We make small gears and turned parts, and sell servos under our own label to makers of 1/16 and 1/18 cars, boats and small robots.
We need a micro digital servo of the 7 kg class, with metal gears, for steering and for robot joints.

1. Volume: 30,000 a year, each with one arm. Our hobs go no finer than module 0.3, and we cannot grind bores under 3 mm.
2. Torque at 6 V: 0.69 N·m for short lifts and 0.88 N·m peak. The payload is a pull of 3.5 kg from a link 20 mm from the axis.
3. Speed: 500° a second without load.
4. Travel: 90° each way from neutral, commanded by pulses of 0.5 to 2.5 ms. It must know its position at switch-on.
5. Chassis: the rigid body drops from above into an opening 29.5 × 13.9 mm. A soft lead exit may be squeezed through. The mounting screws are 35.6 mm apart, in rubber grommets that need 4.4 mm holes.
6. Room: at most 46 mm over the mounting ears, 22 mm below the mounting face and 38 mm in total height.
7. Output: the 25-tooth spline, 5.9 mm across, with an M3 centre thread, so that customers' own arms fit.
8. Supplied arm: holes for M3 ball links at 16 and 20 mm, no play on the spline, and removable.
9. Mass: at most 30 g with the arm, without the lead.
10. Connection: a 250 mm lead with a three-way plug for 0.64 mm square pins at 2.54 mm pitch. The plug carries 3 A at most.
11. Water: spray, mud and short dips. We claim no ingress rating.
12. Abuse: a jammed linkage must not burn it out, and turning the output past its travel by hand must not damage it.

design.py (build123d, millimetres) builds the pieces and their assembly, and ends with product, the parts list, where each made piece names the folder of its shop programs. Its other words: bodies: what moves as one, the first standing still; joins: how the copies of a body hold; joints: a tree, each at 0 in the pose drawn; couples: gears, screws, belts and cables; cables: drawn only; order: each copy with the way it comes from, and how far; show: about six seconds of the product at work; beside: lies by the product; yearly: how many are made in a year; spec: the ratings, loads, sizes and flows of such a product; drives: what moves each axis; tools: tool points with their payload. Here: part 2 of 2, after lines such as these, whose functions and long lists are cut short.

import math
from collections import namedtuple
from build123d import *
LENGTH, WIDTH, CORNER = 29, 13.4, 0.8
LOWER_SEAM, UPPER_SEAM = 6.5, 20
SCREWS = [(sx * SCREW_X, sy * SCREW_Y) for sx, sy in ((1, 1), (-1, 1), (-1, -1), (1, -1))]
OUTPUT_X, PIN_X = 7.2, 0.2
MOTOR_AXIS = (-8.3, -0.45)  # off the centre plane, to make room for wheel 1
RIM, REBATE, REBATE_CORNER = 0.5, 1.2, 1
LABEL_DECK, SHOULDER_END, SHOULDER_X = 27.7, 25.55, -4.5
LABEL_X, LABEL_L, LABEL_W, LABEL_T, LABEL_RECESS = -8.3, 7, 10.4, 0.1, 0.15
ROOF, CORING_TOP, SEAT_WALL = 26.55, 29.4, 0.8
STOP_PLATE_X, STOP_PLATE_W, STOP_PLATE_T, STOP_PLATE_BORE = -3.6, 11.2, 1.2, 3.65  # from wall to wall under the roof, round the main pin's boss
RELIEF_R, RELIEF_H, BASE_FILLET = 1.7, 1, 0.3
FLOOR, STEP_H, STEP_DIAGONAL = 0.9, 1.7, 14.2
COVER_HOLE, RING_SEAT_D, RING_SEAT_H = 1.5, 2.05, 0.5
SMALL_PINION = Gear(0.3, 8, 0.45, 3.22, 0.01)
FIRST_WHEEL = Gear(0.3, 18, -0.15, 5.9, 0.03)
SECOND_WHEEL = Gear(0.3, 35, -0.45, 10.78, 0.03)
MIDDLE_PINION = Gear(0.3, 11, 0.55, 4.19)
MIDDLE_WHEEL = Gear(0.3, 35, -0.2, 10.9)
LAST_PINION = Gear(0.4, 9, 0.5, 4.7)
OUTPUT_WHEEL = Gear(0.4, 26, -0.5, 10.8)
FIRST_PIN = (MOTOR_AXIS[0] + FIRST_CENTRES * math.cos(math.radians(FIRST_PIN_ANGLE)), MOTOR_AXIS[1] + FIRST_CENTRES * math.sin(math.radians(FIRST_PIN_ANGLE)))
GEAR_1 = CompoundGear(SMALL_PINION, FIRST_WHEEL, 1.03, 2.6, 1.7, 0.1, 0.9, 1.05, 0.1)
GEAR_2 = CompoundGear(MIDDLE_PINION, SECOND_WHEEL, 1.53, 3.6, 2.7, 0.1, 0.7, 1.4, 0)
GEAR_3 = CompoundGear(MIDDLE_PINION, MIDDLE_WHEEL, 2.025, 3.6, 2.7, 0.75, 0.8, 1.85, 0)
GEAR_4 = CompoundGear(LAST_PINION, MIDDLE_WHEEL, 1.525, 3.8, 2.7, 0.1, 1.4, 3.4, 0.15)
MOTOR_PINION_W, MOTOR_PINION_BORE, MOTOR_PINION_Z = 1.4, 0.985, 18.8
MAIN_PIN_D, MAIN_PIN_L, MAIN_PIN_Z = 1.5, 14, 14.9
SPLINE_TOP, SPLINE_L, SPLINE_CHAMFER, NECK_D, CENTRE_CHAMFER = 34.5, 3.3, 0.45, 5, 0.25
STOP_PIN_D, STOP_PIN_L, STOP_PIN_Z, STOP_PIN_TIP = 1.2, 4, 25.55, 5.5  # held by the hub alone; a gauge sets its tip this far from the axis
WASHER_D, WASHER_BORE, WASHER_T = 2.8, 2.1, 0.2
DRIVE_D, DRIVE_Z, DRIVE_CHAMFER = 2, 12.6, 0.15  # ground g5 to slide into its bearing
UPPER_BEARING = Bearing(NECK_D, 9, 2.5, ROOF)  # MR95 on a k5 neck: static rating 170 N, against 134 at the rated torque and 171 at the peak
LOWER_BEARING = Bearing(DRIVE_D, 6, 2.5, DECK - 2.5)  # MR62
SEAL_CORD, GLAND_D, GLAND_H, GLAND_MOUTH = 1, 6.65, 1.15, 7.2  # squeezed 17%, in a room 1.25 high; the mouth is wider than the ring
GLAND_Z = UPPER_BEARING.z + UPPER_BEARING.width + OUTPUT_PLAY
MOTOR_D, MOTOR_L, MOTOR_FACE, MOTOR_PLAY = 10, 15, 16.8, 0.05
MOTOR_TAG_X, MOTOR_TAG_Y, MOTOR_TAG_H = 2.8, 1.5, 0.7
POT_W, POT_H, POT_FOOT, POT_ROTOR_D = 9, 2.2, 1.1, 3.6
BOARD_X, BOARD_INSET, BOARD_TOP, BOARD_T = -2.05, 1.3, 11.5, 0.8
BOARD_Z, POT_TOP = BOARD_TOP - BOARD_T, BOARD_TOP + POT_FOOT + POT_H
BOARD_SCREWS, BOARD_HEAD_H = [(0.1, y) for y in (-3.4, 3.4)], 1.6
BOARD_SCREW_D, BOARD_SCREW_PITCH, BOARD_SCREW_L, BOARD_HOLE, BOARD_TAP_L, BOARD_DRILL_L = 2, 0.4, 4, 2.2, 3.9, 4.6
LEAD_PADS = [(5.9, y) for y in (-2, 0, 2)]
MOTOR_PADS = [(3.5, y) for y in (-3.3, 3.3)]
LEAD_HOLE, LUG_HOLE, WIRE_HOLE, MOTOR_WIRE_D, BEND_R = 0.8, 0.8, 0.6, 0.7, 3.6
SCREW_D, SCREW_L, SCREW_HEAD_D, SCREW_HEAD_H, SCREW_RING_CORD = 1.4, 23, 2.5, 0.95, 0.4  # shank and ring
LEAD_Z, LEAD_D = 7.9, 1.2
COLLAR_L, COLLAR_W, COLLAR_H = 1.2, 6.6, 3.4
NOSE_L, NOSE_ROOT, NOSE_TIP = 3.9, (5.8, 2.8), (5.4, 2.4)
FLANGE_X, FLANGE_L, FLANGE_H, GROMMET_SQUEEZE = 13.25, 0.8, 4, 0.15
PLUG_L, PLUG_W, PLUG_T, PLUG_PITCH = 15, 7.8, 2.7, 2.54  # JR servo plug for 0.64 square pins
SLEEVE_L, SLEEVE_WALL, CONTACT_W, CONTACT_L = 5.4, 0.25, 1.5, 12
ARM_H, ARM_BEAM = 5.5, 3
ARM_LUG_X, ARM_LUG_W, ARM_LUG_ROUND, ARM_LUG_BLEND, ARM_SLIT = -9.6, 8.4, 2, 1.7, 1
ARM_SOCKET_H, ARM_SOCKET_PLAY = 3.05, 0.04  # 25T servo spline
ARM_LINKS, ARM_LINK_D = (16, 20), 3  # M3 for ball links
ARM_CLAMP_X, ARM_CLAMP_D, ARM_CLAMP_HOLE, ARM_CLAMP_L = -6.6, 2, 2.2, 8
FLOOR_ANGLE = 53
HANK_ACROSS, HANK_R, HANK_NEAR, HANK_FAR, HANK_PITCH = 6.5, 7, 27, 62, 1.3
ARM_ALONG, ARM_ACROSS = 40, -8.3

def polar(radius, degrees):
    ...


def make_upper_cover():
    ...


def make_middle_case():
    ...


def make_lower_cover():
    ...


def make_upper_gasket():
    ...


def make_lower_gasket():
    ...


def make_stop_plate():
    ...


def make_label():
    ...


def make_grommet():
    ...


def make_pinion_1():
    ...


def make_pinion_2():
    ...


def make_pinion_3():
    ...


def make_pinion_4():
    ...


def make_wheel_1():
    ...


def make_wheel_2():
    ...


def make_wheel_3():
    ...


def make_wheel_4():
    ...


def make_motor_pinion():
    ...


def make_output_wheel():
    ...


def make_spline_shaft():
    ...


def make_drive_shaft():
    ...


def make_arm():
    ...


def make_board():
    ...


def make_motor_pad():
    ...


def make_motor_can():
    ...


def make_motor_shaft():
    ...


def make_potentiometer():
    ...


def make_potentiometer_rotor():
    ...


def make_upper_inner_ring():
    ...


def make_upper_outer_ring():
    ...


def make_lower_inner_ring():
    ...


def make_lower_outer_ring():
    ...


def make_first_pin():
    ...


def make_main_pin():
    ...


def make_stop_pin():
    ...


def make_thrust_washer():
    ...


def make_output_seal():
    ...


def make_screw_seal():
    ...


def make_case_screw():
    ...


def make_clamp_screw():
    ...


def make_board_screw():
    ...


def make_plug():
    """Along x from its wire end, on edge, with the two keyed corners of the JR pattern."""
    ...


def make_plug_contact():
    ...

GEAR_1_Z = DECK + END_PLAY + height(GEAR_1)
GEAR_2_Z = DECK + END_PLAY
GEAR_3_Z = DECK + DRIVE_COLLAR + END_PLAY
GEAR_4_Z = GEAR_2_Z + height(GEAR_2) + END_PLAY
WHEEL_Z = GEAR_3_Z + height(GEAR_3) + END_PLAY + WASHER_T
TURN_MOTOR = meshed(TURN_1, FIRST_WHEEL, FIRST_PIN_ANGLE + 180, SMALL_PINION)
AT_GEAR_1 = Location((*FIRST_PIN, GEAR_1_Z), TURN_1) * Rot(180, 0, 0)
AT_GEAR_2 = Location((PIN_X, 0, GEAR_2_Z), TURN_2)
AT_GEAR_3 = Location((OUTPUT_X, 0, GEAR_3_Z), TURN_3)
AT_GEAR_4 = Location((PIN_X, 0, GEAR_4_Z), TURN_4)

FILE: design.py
ON_FLOOR = Rot(0, 0, FLOOR_ANGLE)
AT_ARM = ON_FLOOR * Pos(ARM_ALONG, -ARM_ACROSS, 0)
PLUG_Z = PLUG_W / 2 + SLEEVE_WALL
PLUG_ALONG, PLUG_ACROSS = HANK_NEAR + 6, HANK_ACROSS + HANK_R - 3.5 * HANK_PITCH
AT_PLUG = ON_FLOOR * Pos(PLUG_ALONG, -PLUG_ACROSS, PLUG_Z)


def lead_wire(k):
    """One wire of the flat lead (k = -1, 0, 1): from its pad through the grommet, twice round a hank, and into the plug."""
    def on_floor(along, across, z, turn):
        return ["frame", list((ON_FLOOR * Pos(along, -across, z)).position), [*polar(1, FLOOR_ANGLE + turn), 0]]

    pad, tip, z = LEAD_PADS[k + 1], LENGTH / 2 + COLLAR_L + NOSE_L, LEAD_D * (1.5 - k)
    points = [["frame", [*pad, BOARD_Z], [0, 0, -1]],
              ["frame", [pad[0] + BEND_R, k * LEAD_D, BOARD_Z - BEND_R], [1, 0, 0]],
              ["frame", [FLANGE_X - FLANGE_L, k * LEAD_D, LEAD_Z], [1, 0, 0]],
              ["frame", [tip, k * LEAD_D, LEAD_Z], [1, 0, 0]],
              ["frame", [tip + 4.6 - 0.9 * k, 6, LEAD_Z - 1.2 - 0.8 * k], [0, 1, -0.3]]]
    for lap in range(2):
        r = HANK_R - lap * HANK_PITCH
        back = r - HANK_PITCH / 2
        points += [on_floor(HANK_NEAR + 6, HANK_ACROSS + r, z, 0), on_floor(HANK_FAR, HANK_ACROSS + r, z, 0),
                   on_floor(HANK_FAR + r, HANK_ACROSS, z, 90), on_floor(HANK_FAR, HANK_ACROSS - r, z, 180)]
        if lap:
            back = (PLUG_ACROSS - HANK_ACROSS + r) / 2
        points += [on_floor(HANK_NEAR, HANK_ACROSS - r, z, 180),
                   on_floor(HANK_NEAR - back, HANK_ACROSS - r + back, (z + PLUG_Z - k * PLUG_PITCH) / 2 if lap else z, 270)]
    return points + [on_floor(PLUG_ALONG + along, PLUG_ACROSS, PLUG_Z - k * PLUG_PITCH, 0) for along in (-3, 2)]


def motor_wire(pad):
    """From the motor's tag along the floor of the lower cover, and up into its pad."""
    x, y = MOTOR_AXIS[0] + MOTOR_TAG_X + 0.1, MOTOR_AXIS[1] + math.copysign(MOTOR_TAG_Y, pad[1])
    z = MOTOR_FACE - MOTOR_L - MOTOR_WIRE_D / 2 - 0.1
    way = [((x, y, z), (1, 0, 0)), ((pad[0] - BEND_R, pad[1], z), (1, 0, 0)), ((*pad, z + BEND_R), (0, 0, 1)), ((*pad, BOARD_Z), (0, 0, 1))]
    return [["frame", list(point), list(heading)] for point, heading in way]


if __name__ == "__main__":
    case_screw, screw_seal, board_screw, plug_contact = make_case_screw(), make_screw_seal(), make_board_screw(), make_plug_contact()
    assembly = Compound(children=[
        Location((0, 0, 0)) * make_middle_case(),  # Middle case-1
        Location((0, 0, 0)) * make_upper_cover(),  # Upper cover-1
        Location((0, 0, 0)) * make_lower_cover(),  # Lower cover-1
        Location((0, 0, UPPER_SEAM - REBATE)) * make_upper_gasket(),  # Upper gasket-1
        Location((0, 0, LOWER_SEAM + REBATE), (180, 0, 0)) * make_lower_gasket(),  # Lower gasket-1
        Location((LABEL_X, 0, LABEL_DECK - LABEL_RECESS)) * make_label(),  # Label-1
        Location((0, 0, LEAD_Z)) * make_grommet(),  # Grommet-1
        *[Location((x, y, RELIEF_H), (180, 0, 0)) * case_screw for x, y in SCREWS],  # Case screw
        *[Location((x, y, RELIEF_H + RING_SEAT_H / 2)) * screw_seal for x, y in SCREWS],  # Screw seal
        Location((*MOTOR_AXIS, MOTOR_FACE)) * make_motor_can(),  # Motor can-1
        Location((*MOTOR_AXIS, MOTOR_FACE)) * make_motor_shaft(),  # Motor shaft-1
        Location((*MOTOR_AXIS, MOTOR_PINION_Z + MOTOR_PINION_W), TURN_MOTOR) * Rot(180, 0, 0) * make_motor_pinion(),  # Motor pinion-1
        Location((*MOTOR_AXIS, FLOOR)) * make_motor_pad(),  # Motor pad-1
        Location((*FIRST_PIN, MOTOR_FACE)) * make_first_pin(),  # First pin-1
        Location((PIN_X, 0, MAIN_PIN_Z)) * make_main_pin(),  # Main pin-1
        AT_GEAR_1 * make_pinion_1(),  # Pinion 1-1
        AT_GEAR_1 * Pos(0, 0, GEAR_1.collar) * make_wheel_1(),  # Wheel 1-1
        AT_GEAR_2 * make_pinion_2(),  # Pinion 2-1
        AT_GEAR_2 * Pos(0, 0, GEAR_2.collar) * make_wheel_2(),  # Wheel 2-1
        AT_GEAR_3 * make_pinion_3(),  # Pinion 3-1
        AT_GEAR_3 * Pos(0, 0, GEAR_3.collar) * make_wheel_3(),  # Wheel 3-1
        AT_GEAR_4 * make_pinion_4(),  # Pinion 4-1
        AT_GEAR_4 * Pos(0, 0, GEAR_4.collar) * make_wheel_4(),  # Wheel 4-1
        Location((OUTPUT_X, 0, WHEEL_Z)) * make_spline_shaft(),  # Spline shaft-1
        Location((OUTPUT_X, 0, WHEEL_Z)) * make_output_wheel(),  # Output wheel-1
        Location((OUTPUT_X + STOP_PIN_TIP - STOP_PIN_L, 0, STOP_PIN_Z), (0, 90, 0)) * make_stop_pin(),  # Stop pin-1
        Location((0, 0, ROOF - STOP_PLATE_T)) * make_stop_plate(),  # Stop plate-1
        Location((OUTPUT_X, 0, DRIVE_Z)) * make_drive_shaft(),  # Drive shaft-1
        Location((OUTPUT_X, 0, WHEEL_Z - WASHER_T)) * make_thrust_washer(),  # Thrust washer-1
        Location((OUTPUT_X, 0, UPPER_BEARING.z)) * make_upper_inner_ring(),  # Upper inner ring-1
        Location((OUTPUT_X, 0, UPPER_BEARING.z)) * make_upper_outer_ring(),  # Upper outer ring-1
        Location((OUTPUT_X, 0, LOWER_BEARING.z)) * make_lower_inner_ring(),  # Lower inner ring-1
        Location((OUTPUT_X, 0, LOWER_BEARING.z)) * make_lower_outer_ring(),  # Lower outer ring-1
        Location((OUTPUT_X, 0, GLAND_Z + GLAND_H - SEAL_CORD / 2)) * make_output_seal(),  # Output seal-1
        Location((OUTPUT_X, 0, POT_TOP)) * make_potentiometer(),  # Potentiometer-1
        Location((OUTPUT_X, 0, POT_TOP - POT_H / 2)) * make_potentiometer_rotor(),  # Potentiometer rotor-1
        Location((0, 0, BOARD_Z)) * make_board(),  # Board-1
        *[Location((x, y, BOARD_Z), (180, 0, 0)) * board_screw for x, y in BOARD_SCREWS],  # Board screw
        AT_PLUG * make_plug(),  # Plug-1
        *[AT_PLUG * Pos(PLUG_L - 1 - CONTACT_L, 0, k * PLUG_PITCH) * plug_contact for k in (-1, 0, 1)],  # Plug contact
        AT_ARM * make_arm(),  # Arm-1
        AT_ARM * Location((ARM_CLAMP_X, -ARM_LUG_W / 2, ARM_H / 2), (90, 0, 0)) * make_clamp_screw(),  # Clamp screw-1
    ])

MOTOR = "coreless motor 10 x 15, shaft 1, 6 V, 25000 rpm, 5.6 mN m and 2.5 A at stall"
POT = "servo potentiometer 9 mm, 5k linear, 270 deg, D bore 2, board mounting"
PLUG = "JR servo plug, 3 way, 2.54 pitch, 3 A, with crimp contacts"
MR95, MR62 = "ball bearing MR95, 5 x 9 x 2.5", "ball bearing MR62, 2 x 6 x 2.5"
GEAR_STEEL = "case-hardening steel 16MnCr5"
FROM_ABOVE, FROM_BELOW = [0, 0, 1], [0, 0, -1]


def made(folder, material, finish):
    return {"folder": folder, "material": material, "finish": finish}


def bought(name, material, finish, grams):
    return {"bought": name, "material": material, "finish": finish, "grams": grams}


def hinge(name, x, y, z):
    return {"name": name, "type": "hinge", "on": "frame", "moves": name, "at": [x, y, z], "axis": [0, 0, 1]}


def mesh(follows, drive, pinion, wheel, between):
    return {"follows": follows, "drive": drive, "ratio": -wheel.teeth / pinion.teeth, "between": between}


def put(*copies, way=FROM_ABOVE, travel=20):
    return {"put": list(copies), "from": way, "travel": travel}


def pressed_gear(n, way):
    return {"group": f"gear {n}", "steps": [{"put": [f"Pinion {n}-1"]}, put(f"Wheel {n}-1", way=way, travel=5)]}


def sealed_screw(n):
    return [{"group": f"screw {n}", "steps": [{"put": [f"Case screw-{n}"]}, put(f"Screw seal-{n}", travel=24)]}, put(f"@screw {n}", way=FROM_BELOW, travel=26)]


product = {
    "name": "Micro digital servo, 7 kg",
    "yearly": 30000,
    "pieces": {
        "Middle case": {**made("middle_case", "aluminium 6061-T6", "#b8242f anodised"),
                        "threads": [{"male": False, "d": BOARD_SCREW_D, "pitch": BOARD_SCREW_PITCH, "from": [x, y, BOARD_TOP], "to": [x, y, BOARD_TOP + BOARD_TAP_L]} for x, y in BOARD_SCREWS]},
        "Upper cover": made("upper_cover", "PA6-GF30", "#26262e plastic"),
        "Lower cover": made("lower_cover", "PA6-GF30", "#26262e plastic"),
        "Upper gasket": made("upper_gasket", "silicone", "black rubber"),
        "Lower gasket": made("lower_gasket", "silicone", "black rubber"),
        "Grommet": made("grommet", "silicone", "black rubber"),
        "Label": made("label", "PET", "black plastic"),
        "Motor pad": made("motor_pad", "foam", "black foam"),
        "Motor pinion": made("motor_pinion", "brass C360", "brass"),
        "Wheel 1": made("wheel_1", "brass C360", "brass"),
        # Case-hardened flanks bear 1500 MPa for good and 2400 at stall. At 0.88 N m meshes 2 to 5 see 1080, 1450, 1890 and 2180, and the brass mesh 460
        **{f"Pinion {n}": made(f"pinion_{n}", GEAR_STEEL, "steel") for n in (1, 2, 3, 4)},
        **{f"Wheel {n}": made(f"wheel_{n}", GEAR_STEEL, "steel") for n in (2, 3, 4)},
        "Output wheel": made("output_wheel", GEAR_STEEL, "steel"),
        "Spline shaft": made("spline_shaft", "brass C360", "brass"),
        "Drive shaft": made("drive_shaft", "stainless steel 420", "steel"),
        "Stop plate": made("stop_plate", "stainless steel 301", "steel"),
        "Board": made("board", "FR4", "green"),
        "Arm": {**made("arm", "aluminium 6061-T6", "#c8281e anodised"),
                "threads": [{"male": False, "d": ARM_CLAMP_D, "pitch": 0.4, "from": [ARM_CLAMP_X, ARM_SLIT / 2, ARM_H / 2], "to": [ARM_CLAMP_X, ARM_LUG_W / 2, ARM_H / 2]}]},
        "Motor can": bought(MOTOR, "steel", "nickel", 4.4),
        "Motor shaft": bought(MOTOR, "stainless steel", "steel", 0.1),
        "Potentiometer": bought(POT, "PBT", "black plastic", 0.4),
        "Potentiometer rotor": bought(POT, "acetal (POM)", "white plastic", 0.08),
        "Upper inner ring": bought(MR95, "bearing steel", "steel", 0.17),
        "Upper outer ring": bought(MR95, "bearing steel", "steel", 0.33),
        "Lower inner ring": bought(MR62, "bearing steel", "steel", 0.06),
        "Lower outer ring": bought(MR62, "bearing steel", "steel", 0.22),
        "First pin": bought("hardened dowel pin 1 m6 x 5, steel, ISO 8734", "hardened steel, 60 HRC", "ground steel", 0.03),
        "Main pin": bought("hardened dowel pin 1.5 m6 x 14, steel, ISO 8734", "hardened steel, 60 HRC", "ground steel", 0.19),
        "Stop pin": bought("coiled spring pin 1.2 x 4, ISO 8750", "spring steel", "blackened steel", 0.03),
        "Thrust washer": bought("nylon thrust washer 2.1 x 2.8 x 0.2", "PA6", "white plastic", 0.001),
        "Output seal": {"bought": "ORING 5x1", "material": "rubber NBR"},
        "Screw seal": {"bought": "ORING 1.4x0.4", "material": "rubber NBR"},
        # A servo case screw, longer than the standard series; the thread that it forms in the nylon locks it
        "Case screw": {**bought("thread-forming pan head screw 1.4 x 23, cross recess PH00", "stainless steel", "blackened steel", 0.28),
                       "threads": [{"male": True, "d": SCREW_D, "pitch": -0.45, "from": [0, 0, 6 - SCREW_L], "to": [0, 0, -SCREW_L]}]},
        "Board screw": {"bought": "ISO7045 M2x4"},
        "Clamp screw": {"bought": "ISO4762 M2x8", "finish": "stainless steel"},  # gets threadlocker when the arm is fitted
        "Plug": bought(PLUG, "PA6", "black plastic", 0.3),
        "Plug contact": bought(PLUG, "phosphor bronze", "gold", 0.05),
    },
    "bodies": {
        "frame": ["Middle case-1"],
        # The thrust washer is loose, and the lower inner ring a sliding fit; friction takes both round with the output
        "output": ["Spline shaft-1", "Output wheel-1", "Stop pin-1", "Drive shaft-1", "Thrust washer-1", "Upper inner ring-1", "Lower inner ring-1", "Potentiometer rotor-1"],
        **{f"gear {n}": [f"Pinion {n}-1", f"Wheel {n}-1"] for n in (1, 2, 3, 4)},
        "rotor": ["Motor shaft-1", "Motor pinion-1"],
    },
    "joins": [
        *[[f"Wheel {n}-1", f"Pinion {n}-1", "press"] for n in (1, 2, 3, 4)],
        ["Motor pinion-1", "Motor shaft-1", "press"],
        ["Output wheel-1", "Spline shaft-1", "press"],
        ["Stop pin-1", "Output wheel-1", "press"],
        ["Drive shaft-1", "Spline shaft-1", "press"],
        ["Upper inner ring-1", "Spline shaft-1", "press"],
        ["Potentiometer rotor-1", "Drive shaft-1", "press"],
        *[[f"{piece}-1", "Middle case-1", "press"] for piece in ("Lower outer ring", "Main pin", "First pin", "Upper gasket", "Lower gasket")],
        ["Motor can-1", "Middle case-1", "glue"],  # retaining compound, which lets go when warmed
        ["Potentiometer-1", "Board-1", "solder"],
        ["Motor pad-1", "Lower cover-1", "glue"],  # self-adhesive
        ["Label-1", "Upper cover-1", "glue"],  # self-adhesive
        ["Stop plate-1", "Upper cover-1", "glue"],  # epoxy; boss and side walls take the load
    ],
    "joints": [
        {**hinge("output", OUTPUT_X, 0, UPPER_BEARING.z), "range": [-90, 90]},  # the controller's range; the stop pin meets its plate 5 degrees further
        hinge("gear 4", PIN_X, 0, GEAR_4_Z + 2),
        hinge("gear 3", OUTPUT_X, 0, GEAR_3_Z + 2),
        hinge("gear 2", PIN_X, 0, GEAR_2_Z + 1),
        hinge("gear 1", *FIRST_PIN, GEAR_1_Z - 1),
        hinge("rotor", *MOTOR_AXIS, MOTOR_FACE),
    ],
    "couples": [
        mesh("gear 4", "output", LAST_PINION, OUTPUT_WHEEL, ["Pinion 4-1", "Output wheel-1"]),
        mesh("gear 3", "gear 4", MIDDLE_PINION, MIDDLE_WHEEL, ["Pinion 3-1", "Wheel 4-1"]),
        mesh("gear 2", "gear 3", MIDDLE_PINION, MIDDLE_WHEEL, ["Pinion 2-1", "Wheel 3-1"]),
        mesh("gear 1", "gear 2", SMALL_PINION, SECOND_WHEEL, ["Pinion 1-1", "Wheel 2-1"]),
        mesh("rotor", "gear 1", SMALL_PINION, FIRST_WHEEL, ["Motor pinion-1", "Wheel 1-1"]),
    ],
    # Lead, plug, bridge and shunt add 0.2 ohm to the motor's 2.4: 2.3 A and 5.1 mN m at stall, x 288 x 0.7 (greased) = 1.03 N m. The controller trims that to 0.9,
    # and keeps the rest for a warm winding. 25000 rpm / 288 = 520 degrees a second.
    # The marked 7 kgf cm takes 1.5 A to lift, and 0.75 A (1.3 W) to hold, where friction helps. Lifting it without a pause trips the overload protection.
    "drives": [{"joint": "output", "by": ["Motor can-1", "Motor shaft-1"], "rated": 0.69, "peak": 0.88, "speed": 500, "brake": False}],
    # The outer hole of the arm once it is fitted; the payload is the pull of a link there, across the arm, and no hanging weight
    "tools": [{"on": "Spline shaft-1", "at": [OUTPUT_X + ARM_LINKS[-1], 0, SPLINE_TOP - ARM_SOCKET_H + ARM_H], "payload_kg": 3.5}],
    # Rails: 6 V, 2.3 A at stall, from the receiver through the red and black wires (plug: 3 A) to J1 and the H-bridge Q1 to Q4 (5 A);
    #   3.3 V, 10 mA, from the regulator U2 to the controller U1, the current amplifier U3 and the potentiometer.
    # Motor: two wires from J2. The bridge drives, coasts or brakes, and no state of its two inputs shorts the supply; it coasts for 15 microseconds after driving, before it brakes or reverses.
    #   Its current returns through the shunt R6, which U3 gives to the ADC as 1 V an ampere.
    # Potentiometer: soldered on the board at J3, to the ADC. Command: white wire to J1.3, held high by the controller's pull-up. No holding brake or stop button: cutting the supply stops the drive.
    # Firmware closes the position loop, limits the current, and sums its square to cut the power back before the winding passes 125 C; it is left out
    # The first three wires are one flat lead of 26 AWG, 250 long
    "cables": [
        *[{"d": LEAD_D, "finish": f"{colour} plastic", "through": lead_wire(k)} for k, colour in ((-1, "black"), (0, "red"), (1, "white"))],
        *[{"d": MOTOR_WIRE_D, "finish": f"{colour} plastic", "through": motor_wire(pad)} for pad, colour in zip(MOTOR_PADS, ("blue", "red"))],
    ],

    # Lubricants: 0.2 g of NLGI 2 lithium grease with MoS2 (friction 0.1 or less) on every pin, bore, thrust face and tooth, as each gear goes in;
    #   silicone grease on the O-rings, the gaskets and the grommet's neck.
    "order": [
        {"put": ["Middle case-1"]},
        put("Main pin-1", "First pin-1"),  # the first pin against an anvil in the motor bore
        put("Lower outer ring-1", "Lower inner ring-1"),
        {"group": "motor", "steps": [{"put": ["Motor can-1", "Motor shaft-1"]}, put("Motor pinion-1", travel=5)]},
        put("@motor", way=FROM_BELOW),
        put("Drive shaft-1"),
        put("Upper gasket-1"),
        pressed_gear(2, FROM_BELOW), put("@gear 2"),
        pressed_gear(1, FROM_ABOVE), put("@gear 1"),
        pressed_gear(3, FROM_BELOW), put("@gear 3"),
        pressed_gear(4, FROM_BELOW), put("@gear 4"),
        put("Thrust washer-1"),
        {"group": "output", "steps": [
            {"put": ["Spline shaft-1"]},
            put("Output seal-1", way=FROM_BELOW, travel=10),
            put("Upper inner ring-1", "Upper outer ring-1", way=FROM_BELOW, travel=10),
            put("Output wheel-1", way=FROM_BELOW, travel=10),
            put("Stop pin-1", way=[1, 0, 0], travel=6)]},  # with a punch that stops on the hub
        put("@output"),  # pressed to the ram's stop, with an anvil under the drive shaft through the open bay
        {"group": "top", "steps": [{"put": ["Upper cover-1"]}, put("Stop plate-1", way=FROM_BELOW, travel=10)]},
        put("@top"),
        # From here on it stands upside down in a nest. The lead, with its grommet, and the motor wires are soldered to the loose board
        put("Lower gasket-1", way=FROM_BELOW),
        {"group": "sensor board", "steps": [{"put": ["Board-1"]}, put("Potentiometer-1", "Potentiometer rotor-1", travel=5)]},
        put("@sensor board", way=FROM_BELOW),
        put("Board screw-1", "Board screw-2", way=FROM_BELOW),
        put("Grommet-1", way=FROM_BELOW),
        # The motor wires are soldered to the tags in the open; the lower cover carries no wire
        {"group": "base", "steps": [{"put": ["Lower cover-1"]}, put("Motor pad-1", travel=10)]},
        put("@base", way=FROM_BELOW),
        *[step for n in (1, 2, 3, 4) for step in sealed_screw(n)],
        put("Label-1"),
        put("Arm-1"),
        put("Clamp screw-1", way=[*polar(1, FLOOR_ANGLE - 90), 0], travel=9),
        put("Plug-1", *[f"Plug contact-{n}" for n in (1, 2, 3)]),
    ],
    "show": [
        {"move": {"output": 90}, "seconds": 1.2},
        {"move": {"output": -90}, "seconds": 2},
        {"move": {"output": 45}, "seconds": 1.2},
        {"move": {"output": -45}, "seconds": 0.9},
        {"move": {"output": 0}, "seconds": 0.7},
    ],
    "beside": ["Arm-1", "Clamp screw-1"],
    "spec": {
        "grams": 25,
        "volts": 6,
        "loads": [{"joint": "output", "newton_metres": 0.88}],
    },
}
